**Kick-off: fixed-wing VTOL cargo drone**

Island clinics and harbour offices need small, dense goods the same morning, and the ferry takes half a day. They have no runway, only a yard. We will build them a battery-powered fixed-wing drone that takes off and lands vertically, carries light cargo, and shows its remote pilot the way ahead and the landing spot. Plan for 150 aircraft a year.

**Targets**
- Payload 6 kg, in a removable box of at least 3 litres.
- A 75 km crossing in under an hour, and 1.3 hours of cruise on one charge at 1.1 kW.
- Ready to load, with batteries: 24 kg.
- Span at most 4 m. For transport it breaks down to pieces that each fit a van floor of 2.2 x 1.5 m. Two people put it together in the yard without tools.
- Loaded, it takes 2 g in turns and gusts, and 3 g on touchdown with a sideways load of 30 % on the legs.
- Outdoor use in rain and sea air, from -10 to 40 °C.
- One hand movement makes all motors dead while radios and autopilot stay alive.

**Fixed interface**
It flies on the battery pack that we already charge and ship: 44.4 V, 25 Ah, 5 kg, 76 mm wide, 215 mm long and 150 mm high. Packs are changed in the yard, also without tools.

**Cost and shop**
The works cost should stay under €14,000 per aircraft. We are a small-batch airframe workshop. We have no composite lay-up room and won't build one for this, and no single tool may cost more than €3,000.

The designer's answer:

## What the crossing asks of the batteries

A drone that hangs on its rotors all the way loses at once. At this weight hover takes about 5 kW, so a 50-minute crossing would need 4.2 kWh, or four packs and 20 kg. On a wing, 1.3 h at 1.1 kW takes 1.43 kWh. Two packs hold 2 x 44.4 V x 25 Ah = 2.22 kWh, and the remaining 0.79 kWh is over nine minutes of hover if the packs are run flat. Two packs it is.

My estimate of the aircraft without cargo is 28 kg, so I size everything for 34 kg loaded, or 334 N.

## Separate rotors for lifting and for pushing

Tilting rotors would save two motors, but every tilt joint is a drive whose failure loses the aircraft. A tail-sitter would stand the cargo on end. I use four fixed lift rotors and separate pushers, so the only moving joints besides the motors are four control surfaces.

One pusher on the pod's tail would be simpler. With the disc area of two 406 mm propellers it would measure 574 mm across, and its 287 mm radius would strike the ground from an axis 278 mm high. Two pushers therefore sit on the ends of two booms, which also carry the lift rotors and an inverted-V tail. The tail ties the booms together at its apex.

## A wing that comes apart outside the booms

The span is 3.5 m and the area about 1.06 m². At 25 m/s the loaded wing needs a lift coefficient of 334 / (383 Pa x 1.06 m²) = 0.82.

The booms hang at 560 mm from the middle and the wing parts at 600 mm, so the lift rotors' loads never cross the wing joint. A ground carbon tube of 29.8 mm slides 250 mm into the main spar's 30 mm bore. A dowel sets the wing's angle and a thumb screw locks it.

The hardest-worked tube is the 20 mm outer spar, just beyond the joiner. At 2 g it sees about 50 N·m on 270 mm³, or 185 MPa, with no help counted from the skins.

## Shells without a lay-up room

Moulded carbon sandwich would be lighter. Bought in, it would strain the cost target, and we can't make it ourselves. I form 1 mm ASA skins over bucks and bond them to routed foam lattices and plywood ribs, which sit on carbon and aluminium tubes. The foam keeps the thin skins from buckling. Pod shells are 1.5 mm ASA on laser-cut plywood frames. Parts with inward flanges or posts are printed in resin, and the nacelles in ASA, which softens near 100 °C; how hot they get beside the motors has to be measured. The booms are aluminium box tube, 42 x 52 x 1.3 mm. This serves cost and tooling, and it costs mass.

## Lift drives

Each rotor holds 83 N on average. A 762 mm disc needs 0.72 kW in theory, so four need 2.9 kW, or about 5 kW from the batteries after losses. Smaller discs would save boom length and cost power.

Hover takes about 1.1 kW at the shaft at 3,220 rpm, or 3.25 N·m. The rear pair, which is nearer the balance point, needs about 4 % more, or 3.4 N·m. A motor with a 17 mm stack is rated at 3.2 N·m and would be past that all through the hover. With a 22 mm stack I reckon on 3.2 x 22 / 17 = 4.1 N·m. If that holds at 25 °C, with windings that may reach 120 °C, then √(80 / 95) of it is left at 40 °C, or 3.8 N·m. This carries about 34 x 3.8 / 3.4 = 38 kg, which leaves some 4 kg for the cures below. The controllers hold the peak to 5.5 N·m, which gives about 83 x 5.5 / 3.25 = 140 N. In balance, with the rear pair at that limit, the four lift 1.6 times the weight. Direct drive needs no gearbox, and each motor runs on two 6800 bearings.

The motors hang under the booms, so nacelles that are closed on top keep rain off the windings, and slots in their flanks let air in. Each motor is bolted to a milled tray in a notch of the boom. Two bonded doublers bridge the rear notch, because the tail's loads pass it. At peak thrust the boom bends with 140 N x 0.63 m = 88 N·m at the main spar, about 40 MPa beside the bolt holes.

## Pushers and control surfaces

In cruise each pusher takes at most 550 W at 7,000 rpm, or 0.75 N·m against 0.9 rated. At 40 °C about 0.83 N·m of that is left, only a tenth more than the estimated need, so a hot run has to prove it.

An aileron at full throw needs about 0.4 x 383 Pa x 0.038 m² x 0.059 m = 0.34 N·m. The servo gives 1 N·m, and 2 N·m at its peak. Arm and horn are both 22 mm long, so the surface turns as far as the servo does. Between 15 and 40 °C a free 650 mm ASA skin would grow about 1.5 mm more than its carbon hinge rod. End ribs 12 mm thick give the glue enough length to hold them together.

## Pod: batteries ahead, cargo under the wing

The balance point belongs some 15 mm ahead of the main spar. The packs stand side by side ahead of the wing. The cargo box lies almost under the balance point, so 6 kg moves it by only about 2 mm. The cargo door opens in the 406 mm between the front and rear discs. A battery hatch on thumb screws forms the pod's front top.

Two plywood longerons run from the nose bulkhead to the bay behind the cargo, and hang from the main spar's saddles on angle cleats.

## Three legs

Three feet stand firm on any yard. At 3 g each front foot takes about 301 N, 182 mm out from its clamp. That is 55 N·m, and the sideways 90 N, 105 mm under the bar, adds 9 N·m. On a 30 x 8 mm bar this makes 201 MPa, and 7075-T6 yields at about 500. The bow is clamped between rubber pads, because bolt holes would sit where the bending is highest.

The rear leg takes 399 N, and 120 N sideways. Its 12 mm strut then sees 27.1 N·m at the socket, or 160 MPa. The taper below stays near the same stress. A resin blade fairs it in, and a rubber shoe ends it.

## Power, leads and the kill plug

Each pack has its own fuse, and each motor its own fused pair of leads. The arming plug drives switches in the motors' return, so pulling it stops all six motors while the regulators stay live. Boom and outer-wing connectors mate as the parts go home. The tail's plugs are pushed together by hand first. Tail leads run inside the booms. Folds in the looms let the equipment tray drop and leave through the cargo door.

Motors, controllers, propellers, servos, radios and cameras are bought. One camera looks forward from the tail's apex and one looks down.

## Building and serving it

The pod's back lies open while spars, saddles and frame are bolted in line on wet glue. Belly, tail cone and nose close it, and the landing gear follows. Wing skins close over ribs and cores, then the booms are hung. Outer wings and tail are built aside. Boards, sensors and packs go in through the hatches, so they come out the same way. The propellers follow, and the arming plug goes in last.

## Check against the brief

- **Payload 6 kg:** to be tested. Balanced thrust is 1.6 times the loaded weight by estimate.
- **Box:** met, 3.5 litres.
- **75 km in under an hour:** to be tested. It takes 50 minutes at 25 m/s.
- **1.3 h at 1.1 kW:** to be tested. The energy is there, but the cruise power is an estimate.
- **24 kg ready to load:** missed, by about 4 kg. ASA, foam and aluminium are the cause. Carbon shells would strain the cost target, so I ask the buyer: may it weigh this much, plus what the cures below add?
- **Span:** met, 3.5 m.
- **Van floor:** met. The largest piece is the centre section with its booms, 1.93 x 1.21 m with the blades parked lengthwise.
- **Assembly without tools:** met. Two thumb screws hold the wings and four the tail.
- **Pack change without tools:** met, with thumb screws and straps.
- **2 g in flight, 3 g on touchdown:** to be tested. The legs have margin, but the outer spar's 185 MPa must be set against its maker's bending strength, and the bonded joints need proof loads and drop tests. At 25 m/s a 2 g turn would also ask for a lift coefficient of 1.64, more than I expect of this wing, so it has to be flown faster.
- **Rain, sea air, temperature:** to be tested.
- **Pilot's view ahead and down:** not shown. The tail camera's own aerial has to be proved over the whole crossing. The landing camera is wired only to the autopilot, so the way of its picture to the pilot must be worked out.
- **Kill in one movement:** missed. One pull stops all six motors, but the hand has to reach between the turning front discs.
- **€14,000 per aircraft, €3,000 per tool, 150 a year:** not costed. Formed shells, bought tubes and flat-cut frames serve it. Parts, tools and shop hours must be added up before release.

Weak spots: the lift motors' torque at 40 °C is only a sum and has to be tested in their nacelles, and the aircraft can't hover on three rotors. For a failed rotor it needs a self-firing parachute, and a landing area kept empty of people below its opening height; both have to be sized. The kill plug sits between the front discs, which are 358 mm apart, so a hand must come in from above and ahead. It must move to a wing tip, over 0.6 m outside the discs, and the wing's connector must be proved not to part in flight, which would stop the motors. The way of the plug's leads through the wing has to be worked out too.

The model below has no parachute yet, and the plug is still on the nose. Both cures and a way for the landing camera's picture to reach the pilot must be in it, and the buyer must have agreed to the mass, before I release it.

design.py (build123d, millimetres) builds the pieces and their assembly, and ends with product, the parts list, where each made piece names the folder of its shop programs. Its other words: bodies: what moves as one, the first standing still; joins: how the copies of a body hold; joints: a tree, each at 0 in the pose drawn; loops: pins that close a linkage; cables: drawn only; order: each copy with the way it comes from, and how far; show: about six seconds of the product at work; yearly: how many are made in a year; spec: the ratings, loads, sizes and flows of such a product; drives: what moves each axis; tools: tool points with their payload; balances: it walks, flies, swims or balances. Part 1 of 4:

FILE: design.py
"""Lift-and-cruise VTOL drone: shoulder wing, cargo pod, twin booms with four lift rotors and two pushers, inverted-V tail."""

import math
from bisect import bisect
from functools import cache
from typing import Callable, NamedTuple

from build123d import *


# Layout: x to the right wing, y forward, feet on z = 0
axis_z = 278  # booms, pushers and the pod's parting
boom_x = 560
front_y, rear_y = 630, -538  # lift rotors
wing_z, incidence = 338, 3
bond, loose_bond = 0.15, 0.24  # glue lines; the second is for formed sheet, whose wall varies
parting = 0.09  # half the glue line between two formed halves
seam = 0.5  # between neighbouring shells
hatch_gap, hatch_seal = 1.75, 2.4  # the foam seal round each hatch is squeezed by 27 %
ply, thick_ply, deck_ply = 3, 4, 6
print_wall = 1.4
pilot_d, small_pilot_d = 2.3, 1.7  # for tapping screws 2.9 and 2.2

skin_t = 1
joint_x, tip_x, half_span = 600, 1590, 1750
# x, leading edge, trailing edge, chord that sets the depth, rise of the upper skin into the pod
inner_rows = ((20, 178, -450, 385, 14), (70, 152, -378, 385, 10), (100, 138, -325, 385, 6), (130, 128, -288, 385, 3), (170, 124, -266, 385, 1), (240, 122, -258, 380, 0), (420, 117, -249, 366, 0), (joint_x, 112, -240, 352, 0))
outer_rows = ((joint_x, 112, -240), (tip_x, 74, -150))
tip_rows = ((tip_x, 74, -150), (1630, 64, -146), (1665, 44, -141), (1700, 7, -123), (1730, -36, -100), (half_span, -69, -84))
wing_depth, wing_camber = 0.13, 0.03
wing_ribs = {"A": 125, "C": 535, "D": 598, "E": 602, "F": 660, "H": 895, "L": tip_x - ply / 2}
core_web, core_nose, core_corner, core_bay = 4, 10, 6.5, 170
spar_y, spar_z, spar_d, spar_bore = 5, 8.5, 34, 30
joiner_d, joiner_bore, joiner_from, joiner_to = spar_bore - 0.2, 26, 350, wing_ribs["H"] + 1  # ground to slide in the spar
outer_spar_d, outer_spar_from, outer_spar_to = 20, 765, 1605
reducer_d, reducer_bore, reducer_length = joiner_bore - 0.1, outer_spar_d + 0.1, 30
rear_spar_y, rear_spar_z, rear_spar_d = -150, 7.5, 16
tube_wall = 0.9  # rear and tail spars
dowel_d, dowel_from, dowel_to, lock_x = 14, 560, wing_ribs["F"] + ply / 2, 590
loom_y, loom_d = -70, 25  # cable way between the spars
wing_plug = (12, 30, 12)
aerial_x, aerial_y, aerial_base, aerial_rod = 815, -50, 34, 78
jack_d, jack_pitch, jack_thread, jack_body = 6.35, 25.4 / 36, 6, 20  # SMA, 1/4-36

tail_slope, apex_radius, tail_depth = 33, 110, 0.11
tail_span = boom_x / math.cos(math.radians(tail_slope))
tail_rows = ((0, -918, -1170), (tail_span, -1036, -1192))
tail_root, tail_end = 48, tail_span - apex_radius * math.tan(math.radians(tail_slope))
tail_ribs = {"A": tail_root + bond + ply / 2, "B": 155, "D": 594}  # the first is bonded flat on the fairing's stub
tail_spar_at, tail_spar_d, tail_spar_from, tail_spar_mitre = 0.3, 12, -26, 27  # share of the chord
tail_loom_at, tail_loom_d = 0.48, 9
loom_sleeve, loom_sleeve_from = (10, 8, 28), 18  # through the tail boom's wall
apex_rod_d, apex_rod_radius, apex_rod_leg, apex_lock = 10, 105, 75, 40

# Control surfaces and their linkages but for the hinge lines
flap_gap, lip_y, web_y = 1, 6, 13
hinge_d, bush_d, hinge_slot = 4, 5.5, 9
hinge_bore = hinge_d + 0.1
end_ply = 12  # the end ribs hold the skins to the carbon rod's length in heat and cold
flap_plies = (end_ply, ply, end_ply)
horn_t, horn_radius = 3.04, 22
servo_y = 60  # output shaft ahead of the hinge
servo_length, servo_height, servo_thick, servo_nose = 35, 33, 15, 8
servo_face, servo_lug = 6, 12  # along the hinge, from the horn
servo_holes = (11.5, -30.5)
cover_size, cover_centre = (64, 56), (18, -9.5)
cover_holes = [(cover_centre[0] + x, cover_centre[1] + y) for x in (-28, 28) for y in (-21, 21)]
ball_width, link_length, pushrod_length = 6, 18, 40

# Pod: y, half width, height above and depth below the parting, fullness above and below
pod_rows = ((-566, 16, 13, 18, 2, 2), (-510, 44, 37, 56, 2.1, 2.2), (-440, 66, 59, 92, 2.2, 2.4), (-340, 84, 80, 126, 2.3, 2.7), (-200, 98, 100, 153, 2.4, 3),
            (0, 108, 113, 166, 2.5, 3.4), (200, 109, 110, 168, 2.6, 3.5), (400, 106, 91, 164, 2.6, 3.5), (510, 98, 66, 150, 2.6, 3.2))
pod_wall = 1.5
pod_draft = 0.06  # slope at the parting
nose_length, nose_droop, nose_tapers = 150, 35, (0.12, 0.05, 0.36)
nose_y, hatch_y, bay_y, cone_y = 510, 185, -170, -500  # bulkheads
deck_z, floor_z, tray_z = 26, -120, -15  # upper faces
tab_x, tab_width = 35, 24  # tenons of the decks
longeron_x, longeron_height = 84, 46
saddle_x = 65
cleat_length, cleat_leg, cleat_wall, cleat_bolt = 56, 30, 3, (18, 17)  # its bolts: from its middle, and under the deck
strip_width, strip_t, strip_length = 24, 1.2, 310  # behind the seam of back and belly
wide_washer = (12, 4.3, 1)  # ISO 7093 M4
top_hatch_size, top_hatch_y = (84, 170), -285
top_hatch_screws = (-209, -361)
coaming_t, coaming_depth = 3, 14
hatch_screw_y, hatch_screw_z = (235, 410), 9
seal_t, seal_squeeze = 1, 0.2  # washers under the hatch screws
tab_size, tab_t, tab_hole, tab_bend = (16, 36), 3.04, 7, 8
door_size, door_centre = (314, 108), (7.5, -69)
door_screw_y, door_screw_z = (-138, 153), -23
door_hook_pitch, door_hook = 220, (24, 8, 2.5)  # width, reach and thickness
cargo_size, cargo_sheet, rail_legs, rail_wall = (144, 300, 84), 0.91, (40, 20), 1.5
cargo_z, cargo_play, cargo_grip, cargo_lashing = -117, 1, (90, 24), (24, 4)  # slots for a hand and for straps
battery_size, battery_y, strap_pitch = (76, 215, 150), 345, 110
battery_stop_x, battery_stop = 48, (36, 20, 20)
battery_pad, inlet_filter, outlet_filter = (150, 205, 3), (130, 98, 4), (46, 30, 4)  # foam
inlet_z, outlet_z, hose_grommet = -62, 14, (8, 4, 10)
gear_y, gear_x, gear_bar = 355, 226, (8, 30)
gear_top, gear_flat, gear_slopes, gear_radius = -169, 62, (18, 70), 80  # 7075-T6 bends cold round nine times its thickness
keel_x, keel_tenon, keel_screw = 31, 12, (18, 16)  # its screws: from the gear's middle, and under the floor
gear_post, gear_window, gear_cap, gear_bolt_y = (9.53, 50), (20, 26), (10, 8), 20
gear_pad, gear_squeeze = 2, 0.3  # rubber over and under the bow
foot_height, foot_sole, foot_wall, foot_grip = 16, 4, 2.5, 0.6
shoe_width = 10
leg_y, leg_top, leg_block = -486, -12, (40, 24, 40)
leg_socket, leg_screw_x, leg_screw_z, leg_plate_t = 24, 14, (-19, -39), 3.04
puck_y, stub_y = -20, -155
sensor_y, sensor_sizes = {"rangefinder": 215, "camera": 470}, {"rangefinder": (26, 30, 36), "camera": (24, 24, 26)}
sensor_screw_x, sensor_flange = 23, 3.5
drain_d, drain_y, access_d = 4, (170, 530), 9
arming_angle, arming_d, arming_lead_z = 64, 19.8, 0
equipment_size, equipment_z, post_x, post_y = (160, 305), -25, 73, (146, -131)  # the tray under the deck
power_board, power_board_y = (130, 120), 98
regulator_board, regulator_board_y = (150, 100), -15
board_t, board_corner, board_inset, spacer_height = 1.6, 3, 5, 5
# Terminals and sockets, from each board's middle; those for one side have their like on the other
battery_terminals, lug_height = ((48, 47), (24, 47)), 10  # plus, minus
terminal_rows, terminal_pitch, terminal_hole = 5, 2.54, 1.5  # their press-fit pins
motor_sockets, motor_pin_pitch, motor_socket_height = ((19, -47), (33, -47), (47, -47)), 11, 16  # XT90 for the pusher, the rear and the front rotor
tap_socket, arming_header, sense_header = (0, 51), (0, -35), (0, -53)
regulator_inlet, autopilot_header, boom_header, aileron_header, radio_header = (58, 40), (0, 42), (24, 42), (24, 32), (44, -42)
compass_x, airspeed_x, instrument_z = -35, 30, 18
autopilot_y, damper_height, damper_pitch = -104, 8, (76, 50)

boom_width, boom_height, boom_corner, boom_wall = 42, 52, 14, 1.3
boom_nose, boom_bevel = front_y + 24, 30
boom_joint_y, boom_end_y, boom_lock_y = -650, -1187, -670
coupler_from, coupler_to, coupler_wall, side_lock_y = -590, -720, 1.5, -690
clinch_nuts = {3: (4.2, 6.3, 1.5), 4: (5.4, 7.9, 2)}  # hole, across, high
plug_inset = boom_wall + 0.2
plug_size = (boom_width - 2 * plug_inset, boom_height - 2 * plug_inset, boom_corner - plug_inset)  # what fits inside a boom
saddle_t, saddle_feet, saddle_rings, saddle_lead_in = 16, (32, 20), (3.5, 3), 0.8
sleeve_d, sleeve_bore, sleeve_length, sleeve_flange_d, sleeve_flange = 10, 6.6, boom_height - boom_wall, 14, 2
motor_z, motor_notch, notch_corner = -10, 90, 6.35
doubler_length, doubler_t = 140, 1.52
tray_size, tray_floor, tray_cheek, tray_screw, tray_bore = (44, 20), 4, 5, (13, 2), 12
guard_d, guard_t, lead_hole_d, lead_hole_y, tie_hole = 84, 2, 10, 16, (9, 32)
controller_y = (front_y - 125, rear_y + 170)
tail_controller_y, controller_case, controller_window, controller_screws = -830, (23, 71, 17), (24, 96), 54  # the window passes the case with its leads; its round ends carry the boom's twist past it
nacelle_radius, nacelle_top, nacelle_skirt = 45, 29, -26  # the motor's can stands out of the skirt, in the rotor's wash
vent_size, vent_z, vent_pitch = (20, 10), -11, 32  # air for the windings; the pitch is in degrees
# y from the rotor, half width, height, fullness
nacelle_rows = ((-102, 23, 28, 3.8), (-75, 26, 28.5, 3.6), (-45, 35, 29, 3.2), (-20, 43.5, 29, 3), (0, 46.5, 29, 3), (20, 43.5, 29, 3), (45, 35, 29, 3.2), (75, 26, 28.5, 3.6), (102, 23, 28, 3.8))
pylon_y, pylon_size = -62, (36, 324)
fairing_front, fairing_end_d = -900, 60
pusher_lip, pusher_plug, pusher_screw_z = 3, 18, 7
pusher_bore, pusher_lead_d, pusher_lead_y = 12, 7, 14
boom_plug, boom_plug_depth, plug_flange, plug_screw_y = (13, 66), 12, (14, 86, 2), 39  # six power contacts 8 apart, and the signals
plug_nose, socket_seat, socket_height = 11, 11, 22  # over the boom
tail_plug_size, tail_plug_nose, tail_plug_grip = (13, 22, 24), (10, 8, 20), 0.04


class Motor(NamedTuple):
    can: int
    stack: int
    hub: int
    teeth: int


lift_motor = Motor(82, 22, 19, 24)  # its long propeller adapter keeps the blades clear of the controllers' fins
pusher_motor = Motor(62, 12, 5, 18)
motor_base, shaft_d, bearing_d, bearing_width = 6, 10, 19, 5  # bearing 6800
motor_foot, motor_circle = 24, 30
hub_d, hub_t, hub_neck, hub_circle, clamp_t = 34, 10, 20, 23, 3.04
lift_blade = ((0.02, 22, 7), (0.1, 32, 7), (0.3, 68, 7), (0.55, 59, 5), (0.8, 42, 3.2), (0.93, 28, 2.3), (1, 12, 1.2))
pusher_blade = ((0.04, 22, 7), (0.13, 23, 7), (0.35, 36, 5), (0.6, 33, 3.6), (0.8, 26, 2.6), (0.93, 18, 1.8), (1, 8, 1))
lift_propeller, pusher_propeller = (762, 254), (406, 280)  # diameter and pitch

WING = Location((0, 0, wing_z), (incidence, 0, 0))
POD = Location((0, 0, axis_z))
BOOM = Location((boom_x, 0, axis_z))
TAIL_ON_BOOM = Rot(0, -tail_slope, 0)  # the left panel; its x runs from the boom to the apex
TAIL = Location((-boom_x, 0, axis_z)) * TAIL_ON_BOOM
ON_BASE = (Align.CENTER, Align.CENTER, Align.MIN)
UNDER_TOP = (Align.CENTER, Align.CENTER, Align.MAX)
UP, DOWN, AHEAD, AFT, RIGHT, LEFT = (0, 0, 1), (0, 0, -1), (0, 1, 0), (0, -1, 0), (1, 0, 0), (-1, 0, 0)


# ---------------------------------------------------------------- Curves, skins and places

def between(rows, at):
    """The row at that station, on curves that pass through the given rows and never overshoot them."""
    steps = [b[0] - a[0] for a, b in zip(rows, rows[1:])]
    rates = [[(v - u) / h for u, v in zip(a, b)] for a, b, h in zip(rows, rows[1:], steps)]
    slopes = [rates[0], *([2 * p * q / (p + q) if p * q > 0 else 0 for p, q in zip(a, b)] for a, b in zip(rates, rates[1:])), rates[-1]]
    k = bisect([r[0] for r in rows], at) - 1
    if not 0 <= k < len(steps):
        end = 0 if k < 0 else -1
        return [v + s * (at - rows[end][0]) for v, s in zip(rows[end], slopes[end])][1:]
    t, h = (at - rows[k][0]) / steps[k], steps[k]
    return [(1 + 2 * t) * (1 - t) ** 2 * a + t * (1 - t) ** 2 * h * p + t * t * (3 - 2 * t) * b + t * t * (t - 1) * h * q for a, b, p, q in zip(rows[k], rows[k + 1], slopes[k], slopes[k + 1])][1:]


def spaced(first, last, count):
    return [first + (last - first) * k / (count - 1) for k in range(count)]


def spline(point, count):
    """A smooth edge through point(t), t from 0 to 1."""
    ends = [(point(t + 0.001) - point(t - 0.001)) * 500 for t in (0, 1)]
    return Edge.make_spline([point(t) for t in spaced(0, 1, count + 1)], ends, parameters=spaced(0, 1, count + 1), scale=False)


def closed(first, second):
    """The outline of two edges that run side by side, joined by lines where their ends lie apart."""
    return Wire([first, second, *(Edge.make_line(first @ t, second @ t) for t in (0, 1) if (first @ t - second @ t).length > 1e-4)])


class Form(NamedTuple):
    """An outer surface. point(station, t, side): t runs from rim to rim of the upper (1) or lower (-1) half; axis: the way the stations go; cut(t): the way a trimmed rim faces."""
    point: Callable
    axis: Vector
    cut: Callable
    count: int

    def under(self, station, t, side, depth):
        """The point of that section which lies depth under the surface."""
        along = self.point(station + 0.5, t, side) - self.point(station - 0.5, t, side)
        normal = along.cross(self.point(station, t + 1e-6, side) - self.point(station, t - 1e-6, side)).normalized() * side
        inward = normal - self.axis * normal.dot(self.axis) - self.cut(t) * normal.dot(self.cut(t))
        return self.point(station, t, side) + inward * (depth / inward.dot(normal))

    def edge(self, station, side, depth=0, last=1):
        return spline(lambda t: self.under(station, t * last, side, depth), self.count)

    def outline(self, station, depth=0, last=1):
        return closed(self.edge(station, 1, depth, last), self.edge(station, -1, depth, last))

    def body(self, stations, depth=0, last=1):
        return Solid.make_loft([self.outline(s, depth, last) for s in stations])

    def wall(self, station, side, inner, outer=0):
        """One half's section, with its rims clear of the other half."""
        face = lambda depth: spline(lambda t: self.under(station, t, side, depth) + Vector(UP) * side * parting * (2 * t - 1) ** 8, self.count)
        return closed(face(outer), face(inner))

    def skin(self, stations, side, inner, outer=0):
        return Solid.make_loft([self.wall(s, side, inner, outer) for s in stations])


def aerofoil(t, side, depth, camber):
    """Height of a NACA four-digit section over its chord, at the share t squared of the chord."""
    u = t * t
    mean = camber / 0.16 * (0.8 * u - u * u) if u < 0.4 else camber / 0.36 * (0.2 + 0.8 * u - u * u)
    return mean + side * 5 * depth * (0.2969 * t - 0.126 * u - 0.3516 * u ** 2 + 0.2843 * u ** 3 - 0.1036 * u ** 4)


class Panel(NamedTuple):
    """A length of wing or tail along x, its chord on z = 0; hinge is a share of the chord."""
    rows: tuple
    depth: float
    camber: float
    hinge: float = 0
    flap_from: float = 0
    flap_length: float = 0

    def point(self, x, t, side):
        leading, trailing, *flare = between(self.rows, x)
        chord, rise = flare or (leading - trailing, 0)
        z = chord * aerofoil(t, side, self.depth, self.camber) + side * (skin_t + bond) * t * t + (side > 0) * rise * math.sin(math.pi * t * t)
        return Vector(x, leading + (trailing - leading) * t * t, z)

    @property
    def form(self):
        return Form(self.point, Vector(RIGHT), lambda t: Vector(AHEAD) * t ** 2, 10)

    def middle(self, x, share):
        return (self.point(x, math.sqrt(share), 1) + self.point(x, math.sqrt(share), -1)) / 2

    def on_skin(self, x, y, side, depth=0):
        """The point over or under (x, y) that lies depth inside the outer face."""
        leading, trailing = between(self.rows, x)[:2]
        t = math.sqrt((leading - y) / (leading - trailing))
        step = self.point(x, t + 1e-4, side) - self.point(x, t, side)
        return self.point(x, t, side) - Vector(0, 0, side * depth * math.hypot(1, step.Z / step.Y))


INNER = Panel(inner_rows, wing_depth, wing_camber)
OUTER = Panel(outer_rows, wing_depth, wing_camber, 0.78, 930, 650)
TIP = Panel(tip_rows, wing_depth, wing_camber)
FIN = Panel(tail_rows, tail_depth, 0, 0.7, 70, 505)


def drafted(half, high, z, draft):
    """The half width that leaves the parting at the draft's slope."""
    return half - draft * z * (1 - z / high)


def oval(t, side, y, half, top, bottom, full_top, full_bottom, draft=pod_draft):
    """A point of a section of the pod, from its left to its right rim."""
    high, power = (top, full_top) if side > 0 else (bottom, full_bottom)
    c, s = math.cos(math.pi * t), math.sin(math.pi * t)
    r = (abs(c) ** power + abs(s) ** power) ** (-1 / power)
    return Vector(-drafted(half, high, high * r * s, draft) * r * c, y, side * high * r * s)


HULL = Form(lambda y, t, side: oval(t, side, y, *between(pod_rows, y)), Vector(AHEAD), lambda t: Vector(UP) * (2 * t - 1) ** 2, 16)
hull_stations = spaced(cone_y - 50, nose_y + 80, 31)


def hull_half_width(y, z):
    half, top, bottom, full_top, full_bottom = between(pod_rows, y)
    high, power = (top, full_top) if z > 0 else (bottom, full_bottom)
    return drafted(half, high, abs(z), pod_draft) * max(1 - abs(z / high) ** power, 0) ** (1 / power)


def seat(at, out):
    """Where a screw or fitting bears: its z points out of the work."""
    return Location(Plane(at, z_dir=out))


def hull_side(y, z):
    """The seat on the pod's right side."""
    half = hull_half_width
    return seat((half(y, z), y, z), (2, half(y - 1, z) - half(y + 1, z), half(y, z - 1) - half(y, z + 1)))


def hull_ridge(y, side=1):
    """The seat on the middle of the pod's back or belly."""
    step = HULL.point(y + 1, 0.5, side) - HULL.point(y - 1, 0.5, side)
    return seat(HULL.point(y, 0.5, side), (0, -step.Z * side, step.Y * side))


def across(place):
    """The same place on the aircraft's other side, for a piece that is symmetric about its own YZ plane or mirrored in it."""
    plane, flip = Plane(place), lambda v: Vector(-v.X, v.Y, v.Z)
    return Location(Plane(flip(plane.origin), x_dir=-flip(plane.x_dir), z_dir=flip(plane.z_dir)))


def both(*places):
    """These places on the right side, then on the left."""
    right = [p if p.position.X > 0 else across(p) for p in places]
    return right + [across(p) for p in right]


def handed(part, hand):
    return part if hand > 0 else mirror(part, Plane.YZ)


def drill(d, depth, *seats, lead=3):
    """Holes in the part that is being built, from lead above each seat to depth under it."""
    add([Solid.make_cylinder(d / 2, depth + lead, Plane(s * Pos(0, 0, -depth))) for s in seats], mode=Mode.SUBTRACT)


def keep(y0, y1):
    """Trims the part that is being built to a length along y."""
    with Locations((0, (y0 + y1) / 2)):
        Box(1000, y1 - y0, 1000, mode=Mode.INTERSECT)


def make_tube(d, bore, length):
    with BuildPart() as part:
        with BuildSketch():
            Circle(d / 2)
            if bore:
                Circle(bore / 2, mode=Mode.SUBTRACT)
        extrude(amount=length)
    return part.part


def make_block(size, corner=2):
    """A plain case or pad with round corners."""
    with BuildPart() as part:
        with BuildSketch():
            RectangleRounded(*size[:2], corner)
        extrude(amount=size[2])
    return part.part


# ---------------------------------------------------------------- Wing

inner_stations = spaced(inner_rows[0][0], joint_x - seam / 2, 24)
outer_stations = spaced(joint_x + seam / 2, tip_x - bond, 5)
tail_stations = spaced(tail_root + bond, tail_end - bond, 5)
MAIN_SPAR, REAR_SPAR = Pos(0, spar_y, spar_z), Pos(0, rear_spar_y, rear_spar_z)
ALONG_X = Rot(0, 90, 0)
spar_places = [(WING * s).position for s in (MAIN_SPAR, REAR_SPAR)]
boom_top = axis_z + boom_height / 2


@cache
def root_line(side):
    """Where that skin of the centre wing meets the pod, in plan, from leading to trailing edge; the steep nose gets more room."""
    def meeting(t):
        inner, outer = inner_rows[0][0], wing_ribs["A"]
        while outer - inner > 0.01:
            x = (inner + outer) / 2
            points = [(POD.inverse() * WING * Pos(INNER.form.under(x, t, side, depth))).position for depth in (0, skin_t)]
            inner, outer = (x, outer) if any(p.X < hull_half_width(p.Y, p.Z) + loose_bond + (1 - t) ** 8 for p in points) else (inner, x)
        return outer, INNER.point(outer, t, side).Y
    return [meeting(t) for t in spaced(0.08, 1, 36)]


def saddle_slots():
    """Middles of the openings in the lower skin, which the boom saddles pass."""
    return [(boom_x, y - 0.6) for y in (spar_y, rear_spar_y)]


@cache
def make_inner_skin(side, hand=1):
    if hand < 0:
        return handed(make_inner_skin(side), hand)
    with BuildPart() as part:
        add(INNER.form.skin(inner_stations, side, skin_t))
        with BuildSketch():
            with BuildLine():
                line = Spline(root_line(side))
                Polyline(line @ 1, line @ 1 + line % 1 * 40, (0, -500), (0, 250), line @ 0 + (Vector(12, 3) if side > 0 else Vector(0, 12)), line @ 0)
            make_face()
        extrude(amount=80, both=True, mode=Mode.SUBTRACT)
        if side < 0:
            with BuildSketch():
                with Locations(*saddle_slots()):
                    RectangleRounded(saddle_t + 4, saddle_feet[0] + 8, 3.5)
                with Locations((boom_x, loom_y)):
                    RectangleRounded(boom_plug[0] + 5, boom_plug[1] + 6, 3.5)
                with Locations((lock_x, rear_spar_y)):
                    Circle(5)
            extrude(amount=-30, mode=Mode.SUBTRACT)
    return part.part


@cache
def bay(panel):
    """The frame of a control surface's bay: on the hinge line at its inboard end, x along the hinge."""
    first, last = (panel.middle(x, panel.hinge) for x in (panel.flap_from, panel.flap_from + panel.flap_length))
    way = (last - first).normalized()
    return Location(Plane(first, x_dir=way, z_dir=Vector(UP) - way * way.Z))


def in_plan(place):
    """The plane z = 0 with the origin and heading of that place."""
    plane = Plane(place)
    return Plane((plane.origin.X, plane.origin.Y, 0), x_dir=(plane.x_dir.X, plane.x_dir.Y, 0), z_dir=UP)


def bay_height(panel, x, y, side, depth=skin_t + bond):
    """Height of the skin, in the bay's frame."""
    at = (bay(panel) * Pos(x, y)).position
    return (bay(panel).inverse() * Pos(panel.on_skin(at.X, at.Y, side, depth))).position.Z


def bay_cutout(panel):
    with BuildSketch(in_plan(bay(panel))) as sketch:
        with Locations((panel.flap_length / 2, lip_y - 60)):
            RectangleRounded(panel.flap_length + 2 * flap_gap, 120, 3.3)
    return sketch.sketch


@cache
def servo_seat(panel):
    """On the inner face of the servo cover, under the output shaft."""
    aft, fore = (servo_y + cover_centre[1] + way * cover_size[1] / 2 for way in (-1, 1))
    low, high = (bay_height(panel, cover_centre[0], y, -1, 1.8) for y in (aft, fore))
    slope = (high - low) / (fore - aft)
    return bay(panel) * Pos(0, servo_y, low + slope * (servo_y - aft)) * Rot(math.degrees(math.atan(slope)), 0, 0)


def servo_opening(panel):
    with BuildSketch(in_plan(servo_seat(panel))) as sketch:
        with Locations(cover_centre):
            RectangleRounded(cover_size[0] + 2 * seam, cover_size[1] + 2 * seam, 5)
    return sketch.sketch


@cache
def make_outer_skin(side, hand=1):
    if hand < 0:
        return handed(make_outer_skin(side), hand)
    with BuildPart() as part:
        add(OUTER.form.skin(outer_stations, side, skin_t))
        extrude(bay_cutout(OUTER), 50, both=True, mode=Mode.SUBTRACT)
        if side < 0:
            extrude(servo_opening(OUTER), 50, both=True, mode=Mode.SUBTRACT)
        else:
            drill(10, 20, Pos(OUTER.on_skin(aerial_x, aerial_y, 1)))
    return part.part


def rib_face(panel, x):
    """The room between the skins at a rib, short of the trailing edge or the hinge web, as a face in y and z."""
    face = Plane.YZ.offset(x + ply / 2).to_local_coords(Face(panel.form.outline(x + ply / 2, skin_t + bond, 0.96)))
    with BuildSketch() as sketch:
        add(face)
        if panel.flap_from < x < panel.flap_from + panel.flap_length:
            with Locations((panel.middle(x, panel.hinge).Y + web_y + ply + 2 * bond, 0)):
                Rectangle(200, 100, align=(Align.MAX, Align.CENTER), mode=Mode.SUBTRACT)
    return sketch.sketch


def make_wing_rib(x):
    panel = INNER if x < joint_x else OUTER
    spar = spar_d if x < joint_x else joiner_d if x < joiner_to else outer_spar_d
    room = lambda y: [panel.on_skin(x, y, side).Z for side in (-1, 1)]
    with BuildPart() as part:
        with BuildSketch(Plane.YZ):
            add(rib_face(panel, x))
            with Locations((spar_y, spar_z)):
                Circle(spar / 2 + bond, mode=Mode.SUBTRACT)
            if x < dowel_to:
                with Locations((rear_spar_y, rear_spar_z)):
                    Circle((rear_spar_d if x < joint_x else dowel_d) / 2 + bond, mode=Mode.SUBTRACT)
            if abs(x - joint_x) < ply:
                with Locations((loom_y, spar_z)):
                    Rectangle(wing_plug[1] + 2 * bond, wing_plug[2] + 2 * bond, mode=Mode.SUBTRACT)
            else:
                centre, length = (loom_y, 90) if x < OUTER.flap_from else (-45, 55)
                low, high = room(centre - length / 3)
                with Locations((centre, (low + high) / 2)):
                    SlotOverall(length, round(high - low - 12), mode=Mode.SUBTRACT)
            nose = round((between(panel.rows, x)[0] + spar_y) / 2)
            low, high = room(nose)
            with Locations((nose, (low + high) / 2)):
                Circle(round(high - low - 12) / 2, mode=Mode.SUBTRACT)
        extrude(amount=ply / 2, both=True)
    return part.part


@cache
def make_wing_tip(hand=1):
    if hand < 0:
        return handed(make_wing_tip(), hand)
    with BuildPart() as part:
        add(TIP.form.body(spaced(tip_x, half_span, 8)))
        add(TIP.form.body(spaced(tip_x + 2, tip_rows[3][0], 5), print_wall, 0.93), mode=Mode.SUBTRACT)
        drill(outer_spar_d + 2 * bond, 3, seat((tip_x, spar_y, spar_z), LEFT))
        drill(8, 3, seat((tip_x, loom_y, 5), LEFT))
    return part.part


rear_spar_locks = both(seat((lock_x, 0, -rear_spar_d / 2), DOWN))


def make_rear_spar():
    with BuildPart() as part:
        with BuildSketch(Plane.YZ):
            Circle(rear_spar_d / 2)
            Circle(rear_spar_d / 2 - tube_wall, mode=Mode.SUBTRACT)
        extrude(amount=joint_x - seam, both=True)
        drill(4.5, rear_spar_d / 2, *rear_spar_locks)
    return part.part


DOWEL_LOCK = seat((dowel_d / 2, 0, lock_x - dowel_from), RIGHT)


def make_wing_dowel():
    """Clocks the outer wing; the lock screw draws it against the rear spar. It and the joiner are bonded while they stand in their own centre wing."""
    with BuildPart() as part:
        Cylinder(dowel_d / 2, dowel_to - dowel_from, align=ON_BASE)
        chamfer(part.edges().sort_by(Axis.Z)[0], 1)
        chamfer(part.edges().sort_by(Axis.Z)[-1], 0.3)
        drill(4, dowel_d + 1, DOWEL_LOCK)
    return part.part


def make_spar_reducer():
    with BuildPart() as part:
        add(make_tube(reducer_d, reducer_bore, reducer_length))
        chamfer(part.edges().filter_by(GeomType.CIRCLE).group_by(SortBy.RADIUS)[-1], 0.5)
    return part.part


def make_saddle(k):
    """Bonded round the main (0) or rear (1) spar; its foot stands on a boom or on the pod's deck."""
    bore, drop = (spar_d, rear_spar_d)[k] + 2 * bond, spar_places[k].Z - boom_top
    with BuildPart() as part:
        with BuildSketch(Plane.YZ) as sketch:
            Circle(bore / 2 + saddle_rings[k])
            Rectangle(saddle_feet[k], drop, align=(Align.CENTER, Align.MAX))
            fillet([v for v in sketch.vertices() if -drop + 1 < v.Y < -1], 6)
            Circle(bore / 2, mode=Mode.SUBTRACT)
        extrude(amount=saddle_t / 2, both=True)
        chamfer([edge for edge in part.edges() if edge.is_closed], saddle_lead_in)
        drill(6, drop, seat((0, 0, -drop), DOWN))
    return part.part


AERIAL = Pos(OUTER.on_skin(aerial_x, aerial_y, 1))


def make_aerial_base():
    with BuildPart() as part:
        with Locations((0, 0, -3)):
            Cone(14, 5.5, aerial_base + 3, align=ON_BASE)
        add(OUTER.form.body(spaced(aerial_x - 30, aerial_x + 30, 3), -seam).moved(AERIAL.inverse()), mode=Mode.SUBTRACT)
        with Locations((0, 0, -4)):
            Cylinder(5 - bond, 8, align=ON_BASE)
        drill(jack_d + 0.2, aerial_base + 5, Pos(0, 0, aerial_base))
    return part.part


def make_wing_aerial():
    """Screws onto the jack that is bonded in its base."""
    with BuildPart() as part:
        Cylinder(4.5, aerial_rod, align=ON_BASE)
        fillet(part.edges().sort_by(Axis.Z)[-1], 3)
        drill(jack_d, jack_thread + 2, seat((0, 0, 0), DOWN))
    return part.part


def make_whip(d, length, stud):
    with BuildPart() as part:
        Cylinder(d / 2, length, align=ON_BASE)
        fillet(part.edges().sort_by(Axis.Z)[-1], d / 3)
        Cylinder(3, stud, align=UNDER_TOP)
    return part.part


# ---------------------------------------------------------------- Ailerons, ruddervators and their servos

def flap_section(panel, x):
    """Nose radius, length behind the hinge and droop of the control surface, at x along its hinge."""
    near, far = ((bay(panel).inverse() * Pos(panel.middle(s, 1))).position for s in (panel.flap_from, panel.flap_from + panel.flap_length))
    edge = near + (far - near) * ((x - near.X) / (far.X - near.X))
    return (bay_height(panel, x, 0, 1, 0) - bay_height(panel, x, 0, -1, 0)) / 2, math.hypot(edge.Y, edge.Z), math.degrees(math.atan2(-edge.Z, -edge.Y))


def flap(panel):
    """The control surface's own frame: it is symmetric about z = 0."""
    return bay(panel) * Rot(flap_section(panel, 0)[2], 0, 0)


def flap_edges(panel, x, side, depth, short=0, rim=0):
    """Round nose and flat flank of one half, depth inside the outer face and ending short of the trailing edge."""
    radius, length, _ = flap_section(panel, x)
    lean = math.asin((radius - skin_t - bond) / length)
    polar = lambda a: Vector(x, (radius - depth) * math.cos(a), side * (radius - depth) * math.sin(a))
    shoulder = polar(math.pi / 2 + lean)
    end = Vector(x, short - length, shoulder.Z - side * (shoulder.Y + length - short) * math.tan(lean))
    return Wire([Edge.make_three_point_arc(polar(math.asin(rim / (radius - depth))), polar(math.pi / 4), shoulder), Edge.make_line(shoulder, end)])


def flap_outline(first, second):
    return Wire([*first.edges(), *second.edges(), *(Edge.make_line(first @ t, second @ t) for t in (0, 1) if (first @ t - second @ t).length > 1e-4)])


def flap_ends(panel):
    return horn_t + bond, panel.flap_length


def flap_slot(panel):
    """Opens the nose for the centre bearer."""
    with BuildSketch() as sketch:
        with Locations((panel.flap_length / 2, 1.5 * hinge_slot)):
            SlotOverall(4 * hinge_slot, hinge_slot, rotation=90)
    return sketch.sketch


@cache
def make_flap_skin(panel, side):
    """The upper skin of one control surface is the lower skin of its twin."""
    with BuildPart() as part:
        add(Solid.make_loft([flap_outline(*(flap_edges(panel, x, side, depth, rim=parting) for depth in (0, skin_t))) for x in flap_ends(panel)], ruled=True))
        extrude(flap_slot(panel), 20, both=True, mode=Mode.SUBTRACT)
    return part.part


def flap_ribs(panel):
    first, last = flap_ends(panel)
    return first + end_ply / 2, (last + hinge_slot + ply) / 2 + seam, last - end_ply / 2


def flap_face(panel, x, depth, short):
    return Plane.YZ.offset(x).to_local_coords(Face(flap_outline(*(flap_edges(panel, x, side, depth, short) for side in (1, -1)))))


def make_flap_rib(panel, k):
    with BuildPart() as part:
        with BuildSketch(Plane.YZ):
            add(flap_face(panel, flap_ribs(panel)[k], skin_t + bond, 10))
            Circle(hinge_bore / 2, mode=Mode.SUBTRACT)
        extrude(amount=flap_plies[k] / 2, both=True)
    return part.part


def make_horn(panel):
    """Closes the surface's inboard end, and reaches down and forward to the ball link."""
    with BuildPart() as part:
        with BuildSketch(Plane.YZ):
            add(flap_face(panel, 0, 0, 12))
            with Locations((0, -horn_radius)):
                Circle(4.5)
            Polygon((-22, -3), (-3, -horn_radius - 3), (3, 3 - horn_radius), (-6, -9), (-6, -3), align=None)
            Circle(hinge_bore / 2, mode=Mode.SUBTRACT)
            with Locations((0, -horn_radius)):
                Circle(1.5, mode=Mode.SUBTRACT)
        extrude(amount=horn_t / 2, both=True)
    return part.part


def hinge_ribs(panel):
    return -flap_gap - ply / 2, panel.flap_length + flap_gap + ply / 2


def make_hinge_rib(panel, k):
    x = hinge_ribs(panel)[k]
    places = spaced(web_y + ply, -round(0.7 * flap_section(panel, x)[1]), 5)
    with BuildPart() as part:
        with BuildSketch(Plane.YZ):
            with BuildLine():
                upper, lower = (Spline([(y, bay_height(panel, x, y, side)) for y in places]) for side in (1, -1))
                Line(upper @ 0, lower @ 0)
                Line(upper @ 1, lower @ 1)
            make_face()
            Circle(bush_d / 2 + 0.05, mode=Mode.SUBTRACT)
        extrude(amount=ply / 2, both=True)
    return part.part


def make_centre_bearer(panel):
    """Stands on the web, and keeps the loaded surface off the lips of its bay."""
    x, eye = panel.flap_length / 2, 5
    edge = lambda side: [(0, side * eye), *((y, bay_height(panel, x, y, side)) for y in (lip_y, web_y - bond))]
    with BuildPart() as part:
        with BuildSketch(Plane.YZ):
            Circle(eye)
            Polygon(*edge(-1), *reversed(edge(1)), align=None)
            Circle(bush_d / 2 + 0.05, mode=Mode.SUBTRACT)
        extrude(amount=ply / 2, both=True)
    return part.part


def make_hinge_web(panel):
    """Closes the panel ahead of the control surface; it lies along its own z."""
    first, last = -flap_gap + bond, panel.flap_length + flap_gap - bond
    with BuildPart() as part:
        with BuildSketch(Plane.YZ):
            Polygon([(bay_height(panel, x, web_y, side), x) for x, side in ((first, -1), (first, 1), (last, 1), (last, -1))], align=None)
        extrude(amount=ply / 2, both=True)
    return part.part


def make_hinge_bush():
    with BuildPart() as part:
        Cylinder(bush_d / 2, ply, align=UNDER_TOP)
        Cylinder(4.75, 0.75, align=ON_BASE)
        Hole(hinge_d / 2 + 0.03)
    return part.part


def near_servo(panel, depth):
    """The panel round its servo, in the frame of the servo's seat."""
    return panel.form.body(spaced(panel.flap_from - 40, panel.flap_from + 80, 3), depth, 0.9).moved(servo_seat(panel).inverse())


cover_screws = [seat((x, y, -1.2), DOWN) for x, y in cover_holes]
lug_screws = [seat((servo_lug, y, servo_thick / 2), LEFT) for y in servo_holes]


@cache
def make_servo_cover(panel, hand=1):
    """Lies flush in the lower skin, and carries the servo on two posts."""
    if hand < 0:
        return handed(make_servo_cover(panel), hand)
    with BuildPart() as part:
        with BuildSketch():
            with Locations(cover_centre):
                RectangleRounded(*cover_size, 4.5)
            with Locations((horn_t / 2, 0)):
                RectangleRounded(5, 23, 2, mode=Mode.SUBTRACT)
        extrude(amount=-6)
        add(near_servo(panel, 0), mode=Mode.INTERSECT)
        with Locations(*[(servo_lug + 6, y) for y in servo_holes]):
            Box(8, 6.5, servo_thick - 2, align=ON_BASE)
        drill(small_pilot_d, 8, *lug_screws)
        drill(2.5, 4, *cover_screws)
        drill(4.8, 0, *cover_screws)
    return part.part


@cache
def make_servo_frame(panel, hand=1):
    """Bonded inside the lower skin, round the opening."""
    if hand < 0:
        return handed(make_servo_frame(panel), hand)
    with BuildPart() as part:
        with BuildSketch(Plane.XY.offset(2)):
            with Locations(cover_centre):
                RectangleRounded(cover_size[0] + 8, cover_size[1] + 8, 6)
        extrude(amount=-6)
        add(near_servo(panel, skin_t + bond), mode=Mode.INTERSECT)
        with BuildSketch():
            with Locations(cover_centre):
                RectangleRounded(cover_size[0] + 2 * seam, cover_size[1] + 2 * seam, 5)
        extrude(amount=-6, mode=Mode.SUBTRACT)
        with Locations(*cover_holes):
            Cylinder(3, 7, align=ON_BASE)
        with Locations(cover_centre):
            Box(cover_size[0] - 15, cover_size[1] - 4, 20, mode=Mode.SUBTRACT)
        drill(small_pilot_d, 10, *[Pos(x, y, 7) for x, y in cover_holes])
    return part.part


def make_servo_case():
    """Its output axis is z, the lugs lie along y."""
    with BuildPart() as part:
        with BuildSketch():
            with Locations((0, servo_nose - servo_length / 2)):
                RectangleRounded(servo_thick, servo_length, 1.5)
        extrude(amount=-servo_height)
        with BuildSketch(Plane.XY.offset(servo_face - servo_lug)):
            with Locations((0, sum(servo_holes) / 2)):
                RectangleRounded(servo_thick - 3, servo_holes[0] - servo_holes[1] + 6, 1.5)
            with Locations(*[(0, y) for y in servo_holes]):
                Circle(1.25, mode=Mode.SUBTRACT)
        extrude(amount=-2)
        drill(6.06, 6, Pos())
    return part.part


def make_servo_shaft():
    """The 25-tooth spline is drawn round"""
    with BuildPart() as part:
        with Locations((0, 0, -6)):
            Cylinder(3, 10, align=ON_BASE)
        drill(3, 7, Pos(0, 0, 4))
    return part.part


def make_servo_arm():
    """Its face is z = 0, and it points along -y."""
    with BuildPart() as part:
        with BuildSketch():
            Circle(5)
            with Locations((0, -horn_radius)):
                Circle(3.5)
            Polygon((-4, 0), (-3.5, -horn_radius), (3.5, -horn_radius), (4, 0), align=None)
        extrude(amount=-horn_t)
        Cylinder(5, servo_face - 0.5, align=UNDER_TOP)
        drill(6, servo_face - 2, seat((0, 0, -servo_face), DOWN))
        drill(3.2, 4, Pos())
        drill(3, 4, Pos(0, -horn_radius))
    return part.part


def make_link_ball():
    with BuildPart() as part:
        Sphere(3)
        Cylinder(2.3, ball_width)
        Hole(1.55)
    return part.part


def make_link_socket():
    """The rod screws in from +y."""
    with BuildPart() as part:
        Cylinder(4.5, 3.4)
        add(Solid.make_cylinder(2.5, link_length - 4, Plane((0, 4, 0), z_dir=AHEAD)))
        Sphere(3.03, mode=Mode.SUBTRACT)
        drill(3, 11, seat((0, link_length, 0), AHEAD))
    return part.part


def make_pushrod():
    with BuildPart() as part:
        Cylinder(1.5, pushrod_length, align=UNDER_TOP)
    return part.part


@cache
def linkage(panel):
    """Seats in the panel's frame: case, arm and balls face inboard along the hinge, rod and nuts along the pushrod. Arm and horn are equal and parallel."""
    hinge = Plane(flap(panel))
    shaft = (servo_seat(panel) * Pos(0, 0, servo_thick / 2)).position
    facing = lambda at, ahead: Location(Plane(at, x_dir=ahead.cross(-hinge.x_dir), z_dir=-hinge.x_dir))
    balls = [p - hinge.z_dir * horn_radius - hinge.x_dir * ball_width / 2 for p in (shaft, hinge.origin)]
    way = (balls[1] - balls[0]).normalized()
    return {"case": facing(shaft + hinge.x_dir * servo_face, Plane(servo_seat(panel)).y_dir), "arm": facing(shaft, hinge.z_dir),
            "balls": [facing(balls[0], way), facing(balls[1], -way)], "rod": seat((balls[0] + balls[1]) / 2 + way * pushrod_length / 2, way),
            "nuts": [seat(balls[0] + way * link_length, way), seat(balls[1] - way * link_length, -way)]}


# ---------------------------------------------------------------- Tail

def tail_line(share):
    """A straight line of the tail panel, at that share of the chord: its z runs to the apex, its y up."""
    root, way = FIN.middle(0, share), (FIN.middle(tail_span, share) - FIN.middle(0, share)).normalized()
    return Location(Plane(root, x_dir=Vector(UP).cross(way), z_dir=way))


TAIL_SPAR, TAIL_LOOM = tail_line(tail_spar_at), tail_line(tail_loom_at)
spar_way = Plane(TAIL * TAIL_SPAR).z_dir
apex_turn = 2 * math.acos(spar_way.X)
apex_reach = tail_span / Plane(TAIL_SPAR).z_dir.X  # along the spar, to where the two spars' lines cross
tail_spar_to = apex_reach - apex_rod_radius * math.tan(apex_turn / 2) - 3
TAIL_LOCK = TAIL_SPAR * seat((0, -tail_spar_d / 2, tail_spar_to - apex_lock), AFT)
APEX = Pos((TAIL * Pos(tail_end, 0, -apex_radius)).position.Z * Vector(UP))  # on the axis of the apex's curve


@cache
def make_tail_skin(side, hand=1):
    if hand < 0:
        return handed(make_tail_skin(side), hand)
    with BuildPart() as part:
        add(FIN.form.skin(tail_stations, side, skin_t))
        extrude(bay_cutout(FIN), 50, both=True, mode=Mode.SUBTRACT)
        if side < 0:
            extrude(servo_opening(FIN), 50, both=True, mode=Mode.SUBTRACT)
            drill(10, 0, TAIL_LOCK, lead=10)
    return part.part


def make_tail_rib(x):
    with BuildPart() as part:
        with BuildSketch(Plane.YZ):
            add(rib_face(FIN, x))
            with Locations((FIN.middle(x, tail_spar_at).Y, 0)):
                SlotOverall(tail_spar_d + 0.8, tail_spar_d + 2 * bond, mode=Mode.SUBTRACT)
            with Locations((FIN.middle(x, tail_loom_at).Y, 0)):
                SlotOverall(2 * tail_loom_d, tail_loom_d, mode=Mode.SUBTRACT)
        extrude(amount=ply / 2, both=True)
    return part.part


def mitred_rod(d, first, last):
    """Along the tail's spar, with its lower end cut to suit the boom's side."""
    with BuildPart() as part:
        with BuildSketch(Plane.XY.offset(last)):
            Circle(d / 2)
        extrude(amount=first - last - d)
        split(bisect_by=Plane(Pos(0, 0, first) * Rot(tail_spar_mitre, 0, 0)))
    return part.part


def make_tail_spar():
    with BuildPart() as part:
        add(mitred_rod(tail_spar_d, tail_spar_from, tail_spar_to))
        drill(tail_spar_d - 2 * tube_wall, tail_spar_to - tail_spar_from + tail_spar_d, Pos(0, 0, tail_spar_to))
        drill(4.5, tail_spar_d / 2, TAIL_SPAR.inverse() * TAIL_LOCK)
    return part.part


def apex_rod_path():
    """Start, first tangent point, second tangent point and end, in the apex's frame."""
    start, tangent = ((APEX.inverse() * TAIL * TAIL_SPAR * Pos(0, 0, tail_spar_to + z)).position for z in (3 - apex_rod_leg, 3))
    return start, tangent, Vector(-tangent.X, tangent.Y, tangent.Z), Vector(-start.X, start.Y, start.Z)


def apex_rod(d):
    start, first, second, end = apex_rod_path()
    path = Wire([Edge.make_line(start, first), Edge.make_tangent_arc(first, spar_way, second), Edge.make_line(second, end)])
    return Solid.sweep(Face(Wire.make_circle(d / 2, Plane(start, z_dir=spar_way))), path)


apex_locks = both(APEX.inverse() * TAIL * TAIL_LOCK)


def make_apex_joiner():
    with BuildPart() as part:
        add(apex_rod(apex_rod_d))
        drill(4, tail_spar_d, *apex_locks)
    return part.part


def apex_sections(section):
    """Sections of the panel, carried round the apex from the left panel's end to the right one's."""
    run = apex_radius * math.radians(tail_slope)
    return [section(x := tail_end + run * (1 - (a / tail_slope) ** 2) / 2).moved(Rot(0, a, 0) * Pos(-x, 0, apex_radius)) for a in spaced(-tail_slope, tail_slope, 7)]


def on_apex(angle, y):
    x = tail_end + apex_radius * math.radians(tail_slope) * (1 - (angle / tail_slope) ** 2) / 2
    here, ahead = (FIN.on_skin(x, y + step, 1) for step in (0, 1))
    return Rot(0, angle, 0) * seat((0, y, apex_radius + here.Z), (0, here.Z - ahead.Z, 1))


TAIL_CAMERA, TAIL_LAMP = on_apex(6, -1062), on_apex(24, -1120)


def make_apex_shell(side):
    """The two shells are bonded to each other and, by their cradles, to the joiner."""
    with BuildPart() as part:
        add(Solid.make_loft(apex_sections(lambda x: FIN.form.wall(x, side, skin_t))))
        crown = (apex_rod_path()[1].Y + FIN.middle(tail_span, tail_spar_at).Y) / 2
        for angle in (-18, 0, 18):
            with Locations(Rot(0, angle, 0) * Pos(0, crown, apex_radius + side * 2.5)):
                Box(4, 16, FIN.on_skin(tail_end + 25, crown, 1).Z - 3.2, align=ON_BASE if side > 0 else UNDER_TOP)
        add(apex_rod(apex_rod_d + 2 * bond), mode=Mode.SUBTRACT)
        if side > 0:
            drill(6.2, 3, TAIL_CAMERA, TAIL_LAMP)
    return part.part


def make_tail_camera():
    """A forward-looking camera on a stalk, with its video aerial out to the left."""
    with BuildPart() as part:
        with Locations((0, 0, -2)):
            Cylinder(3, 8, align=ON_BASE)
        with Locations((0, 0, 0.2)):
            Cylinder(5, 5, align=ON_BASE)
        with Locations((0, 0, 5)):
            add(make_block((22, 20, 18), 3))
        add(Solid.make_cylinder(6, 8, Plane((0, 9, 14), z_dir=AHEAD)))
        add(Solid.make_cylinder(2, 56, Plane((-36, 0, 9), z_dir=(1, 0, 0.2))))
        with Locations((-36, 0, 9)):
            Sphere(5)
    return part.part


def make_puck(d, height):
    """A lamp or aerial on a stud."""
    with BuildPart() as part:
        Cylinder(d / 2, height, align=ON_BASE)
        fillet(part.edges().sort_by(Axis.Z)[-1], height / 2.5)
        Cylinder(3, 4, align=UNDER_TOP)
    return part.part


# ---------------------------------------------------------------- Foam cores

class Core(NamedTuple):
    """A lattice of rigid foam between two ribs, back to the share end of the chord. No window is wider than window.
    Its channels (width, start, end) and its pocket (x, y, length, width, ceiling) are open below."""
    panel: Panel
    ribs: tuple
    end: float
    window: int
    channels: tuple
    pocket: tuple = ()

    @property
    def ends(self):
        return self.ribs[0] + ply / 2 + bond, self.ribs[1] - ply / 2 - bond

    @property
    def back(self):
        """The ends of its rear edge; ahead of a hinge, that lies on the web."""
        setback = (web_y + ply + bond) / in_plan(bay(self.panel)).x_dir.X if self.end == self.panel.hinge else 0
        return [self.panel.middle(x, self.end) + Vector(0, setback) for x in self.ends]

    def body(self):
        return self.panel.form.body(spaced(*self.ends, 17 if self.panel is INNER else 2), skin_t + bond, 0.98)


def on_line(start, end, x):
    return start + (end - start) * ((x - start.X) / (end.X - start.X))


def channel(d, y, z=spar_z):
    return d + 2 * bond, Vector(0, y, z), Vector(tip_x, y, z)


servo_pocket = (servo_seat(OUTER) * Pos(*cover_centre, servo_thick + 3)).position
cores = {
    "inner": Core(INNER, (wing_ribs["A"], wing_ribs["C"]), 0.84, 34, (channel(rear_spar_d, rear_spar_y, rear_spar_z), channel(loom_d, loom_y), channel(spar_d, spar_y)),
                  (wing_ribs["C"] - 25, loom_y, 80, boom_plug[1] + 4, 22)),
    "middle": Core(OUTER, (wing_ribs["F"], wing_ribs["H"]), 0.86, 32, (channel(20, loom_y), channel(joiner_d, spar_y)), (aerial_x - 16, loom_y + 12, 40, 20, 14)),
    "outer": Core(OUTER, (wing_ribs["H"], wing_ribs["L"]), OUTER.hinge, 36, (channel(outer_spar_d, spar_y),), (servo_pocket.X - 12, servo_pocket.Y - 5, cover_size[0] + 42, cover_size[1] + 28, servo_pocket.Z)),
    "tail": Core(FIN, (tail_ribs["B"], tail_ribs["D"]), 0.36, 48, ((tail_spar_d + 2 * bond, FIN.middle(0, tail_spar_at), FIN.middle(tail_span, tail_spar_at)),))}


def core_windows(core):
    """The corners of each window: one row over each channel, and between them as many rows as their width asks."""
    def walls(x):
        sides = [on_line(*line, x).Y + way * (width + core_web) / 2 for width, *line in core.channels for way in (-1, 1)]
        return [on_line(*core.back, x).Y + core_web / 2, *sides, core.panel.middle(x, 0).Y - core_nose + core_web / 2]

    bays = spaced(core.ends[0] + core_web / 2, core.ends[1] - core_web / 2, math.ceil((core.ends[1] - core.ends[0]) / core_bay) + 1)
    root, windows = walls(bays[0]), []
    for k in range(len(root) - 1):
        count, inset = (1, core_web - 1) if k % 2 else (math.ceil((root[k + 1] - root[k]) / (core.window + core_web)), core_web / 2)
        web = lambda x, n: spaced(*walls(x)[k:k + 2], count + 1)[n]
        for n in range(count):
            for first, last in ((a + core_web / 2, b - core_web / 2) for a, b in zip(bays, bays[1:])):
                if web(last, n + 1) - web(last, n) > 2 * (inset + core_corner) + 1:
                    windows.append([Vector(first, web(first, n) + inset), Vector(last, web(last, n) + inset), Vector(last, web(last, n + 1) - inset), Vector(first, web(first, n + 1) - inset)])
    return windows


def core_pocket(core):
    x, y, length, width, _ = core.pocket
    return [Vector(x + a * length / 2, y + b * width / 2) for a, b in ((-1, -1), (1, -1), (1, 1), (-1, 1))]


def core_opening(corners):
    face = Face(Wire.make_polygon(corners))
    return face.fillet_2d(core_corner, face.vertices())


@cache
def make_core(name, hand=1):
    """Bonded to the spars and to both skins, which it keeps from buckling; its nose backs their seam."""
    if hand < 0:
        return handed(make_core(name), hand)
    core = cores[name]
    with BuildPart() as part:
        add(core.body())
        split(bisect_by=Plane(core.back[0], z_dir=Vector(UP).cross(core.back[1] - core.back[0])))
        for width, start, end in core.channels:
            with BuildSketch(Plane(start, x_dir=DOWN, z_dir=end - start)):
                with Locations((20, 0)):
                    RectangleRounded(40 + width, width, width / 2 - 0.05)
            extrude(amount=(end - start).length, mode=Mode.SUBTRACT)
        if core.pocket:
            extrude(core_opening(core_pocket(core)).moved(Pos(0, 0, core.pocket[-1])), 80, dir=DOWN, mode=Mode.SUBTRACT)
        extrude([core_opening(window) for window in core_windows(core)], 50, both=True, mode=Mode.SUBTRACT)
    return part.part


# ---------------------------------------------------------------- Booms and drives

def boom_profile(y, grow=0):
    """The boom's outline at y, grown all round."""
    with BuildSketch(Plane.XZ.offset(-y)) as sketch:
        RectangleRounded(boom_width + 2 * grow, boom_height + 2 * grow, boom_corner + grow)
    return sketch.sketch

def tray_screws(y, doubler=0):
    return both(*[seat((boom_width / 2 + doubler, y + way * tray_screw[0], tray_screw[1]), RIGHT) for way in (1, -1)])


def controller_seats(y, flange=0):
    return [seat((0, y + way * controller_screws, -boom_height / 2 - flange), DOWN) for way in (1, -1)]


def controller_openings(*places):
    with BuildSketch(Plane.XY.offset(-boom_height / 2)) as sketch:
        with Locations(*[(0, y) for y in places]):
            SlotOverall(controller_window[1], controller_window[0], rotation=90)
    return sketch.sketch


hangers = [seat((0, p.Y, -boom_height / 2), DOWN) for p in spar_places]
BOOM_PLUG = Pos(0, loom_y, boom_height / 2)
plug_screws = [Pos(0, way * plug_screw_y) for way in (1, -1)]
boom_locks = [Pos(0, boom_lock_y, boom_height / 2), seat((boom_width / 2, side_lock_y, 0), RIGHT)]  # of the left boom
notch_z = motor_z + 1
pusher_screws = both(*[seat((boom_width / 2, boom_end_y + pusher_plug - 7, way * pusher_screw_z), RIGHT) for way in (1, -1)])
boom_spar_hole = TAIL_ON_BOOM * TAIL_SPAR * Pos(0, 0, 32)
boom_loom_hole = TAIL_ON_BOOM * TAIL_LOOM * Pos(0, 0, 32)


def plug_window():
    with BuildSketch(Plane(BOOM_PLUG)) as sketch:
        RectangleRounded(boom_plug[0] + 0.4, boom_plug[1] + 0.4, 4)
    return sketch.sketch


def make_boom():
    with BuildPart() as part:
        extrude(boom_profile(boom_nose + 20), boom_nose + 20 - boom_joint_y)
        extrude(boom_profile(boom_nose + 20, -boom_wall), boom_nose + 20 - boom_joint_y, mode=Mode.SUBTRACT)
        split(bisect_by=Plane(Pos(0, boom_nose) * Rot(90 + boom_bevel, 0, 0)))
        with BuildSketch(Plane.YZ):
            with Locations((front_y, notch_z), (rear_y, notch_z)):
                RectangleRounded(motor_notch, boom_height, notch_corner, align=(Align.CENTER, Align.MAX))
        extrude(amount=boom_width, both=True, mode=Mode.SUBTRACT)
        extrude(controller_openings(*controller_y), 6, mode=Mode.SUBTRACT)
        drill(clinch_nuts[3][0], 3, *[s for y in controller_y for s in controller_seats(y)])
        drill(4.5, 3, *tray_screws(front_y), *tray_screws(rear_y))
        drill(sleeve_d + 0.2, 3, *hangers)
        drill(6.6, boom_height + 1, *hangers)
        extrude(plug_window(), -4, mode=Mode.SUBTRACT)
        drill(clinch_nuts[3][0], 3, *[BOOM_PLUG * s for s in plug_screws])
    return part.part


def make_boom_doubler():
    """Bonded on the boom's flank, it carries the tail's moment past the rear motor's notch."""
    with BuildPart() as part:
        with BuildSketch(Plane.YZ):
            with Locations((0, notch_z)):
                SlotOverall(doubler_length, boom_height / 2 - boom_corner - notch_z, align=(Align.CENTER, Align.MIN))
            with Locations(tray_screw, (-tray_screw[0], tray_screw[1])):
                Circle(2.25, mode=Mode.SUBTRACT)
        extrude(amount=doubler_t / 2, both=True)
    return part.part


@cache
def make_tail_boom(hand=1):
    if hand < 0:
        return handed(make_tail_boom(), hand)
    with BuildPart() as part:
        extrude(boom_profile(boom_joint_y - seam), boom_joint_y - seam - boom_end_y)
        extrude(boom_profile(boom_joint_y, -boom_wall), boom_joint_y - boom_end_y, mode=Mode.SUBTRACT)
        extrude(controller_openings(tail_controller_y), 6, mode=Mode.SUBTRACT)
        drill(clinch_nuts[3][0], 3, *controller_seats(tail_controller_y))
        drill(4.5, 3, *boom_locks, *pusher_screws)
        drill(tail_spar_d + 0.2, 64, boom_spar_hole)
        drill(loom_sleeve[0] + 0.2, 18, boom_loom_hole)
    return part.part


coupler_nuts = [s * Pos(0, 0, -plug_inset - coupler_wall) * Rot(180, 0, 0) for s in boom_locks]


def make_coupler():
    """Bonded into the boom; the tail boom slides over it."""
    with BuildPart() as part:
        with BuildSketch(Plane.XZ.offset(-coupler_from)):
            RectangleRounded(*plug_size)
            offset(amount=-coupler_wall, mode=Mode.SUBTRACT)
        extrude(amount=coupler_from - coupler_to)
        drill(clinch_nuts[4][0], 3, *coupler_nuts, across(coupler_nuts[1]))
    return part.part


def make_boom_sleeve():
    """Keeps the hanger bolt from crushing the boom."""
    with BuildPart() as part:
        Cylinder(sleeve_flange_d / 2, sleeve_flange, align=ON_BASE)
        Cylinder(sleeve_d / 2, sleeve_length, align=UNDER_TOP)
        chamfer(part.edges().sort_by(Axis.Z)[0], 0.4)
        Hole(sleeve_bore / 2)
    return part.part


def four_bolts(circle):
    return [(circle / 2 * math.cos(math.radians(a)), circle / 2 * math.sin(math.radians(a))) for a in (45, 135, 225, 315)]
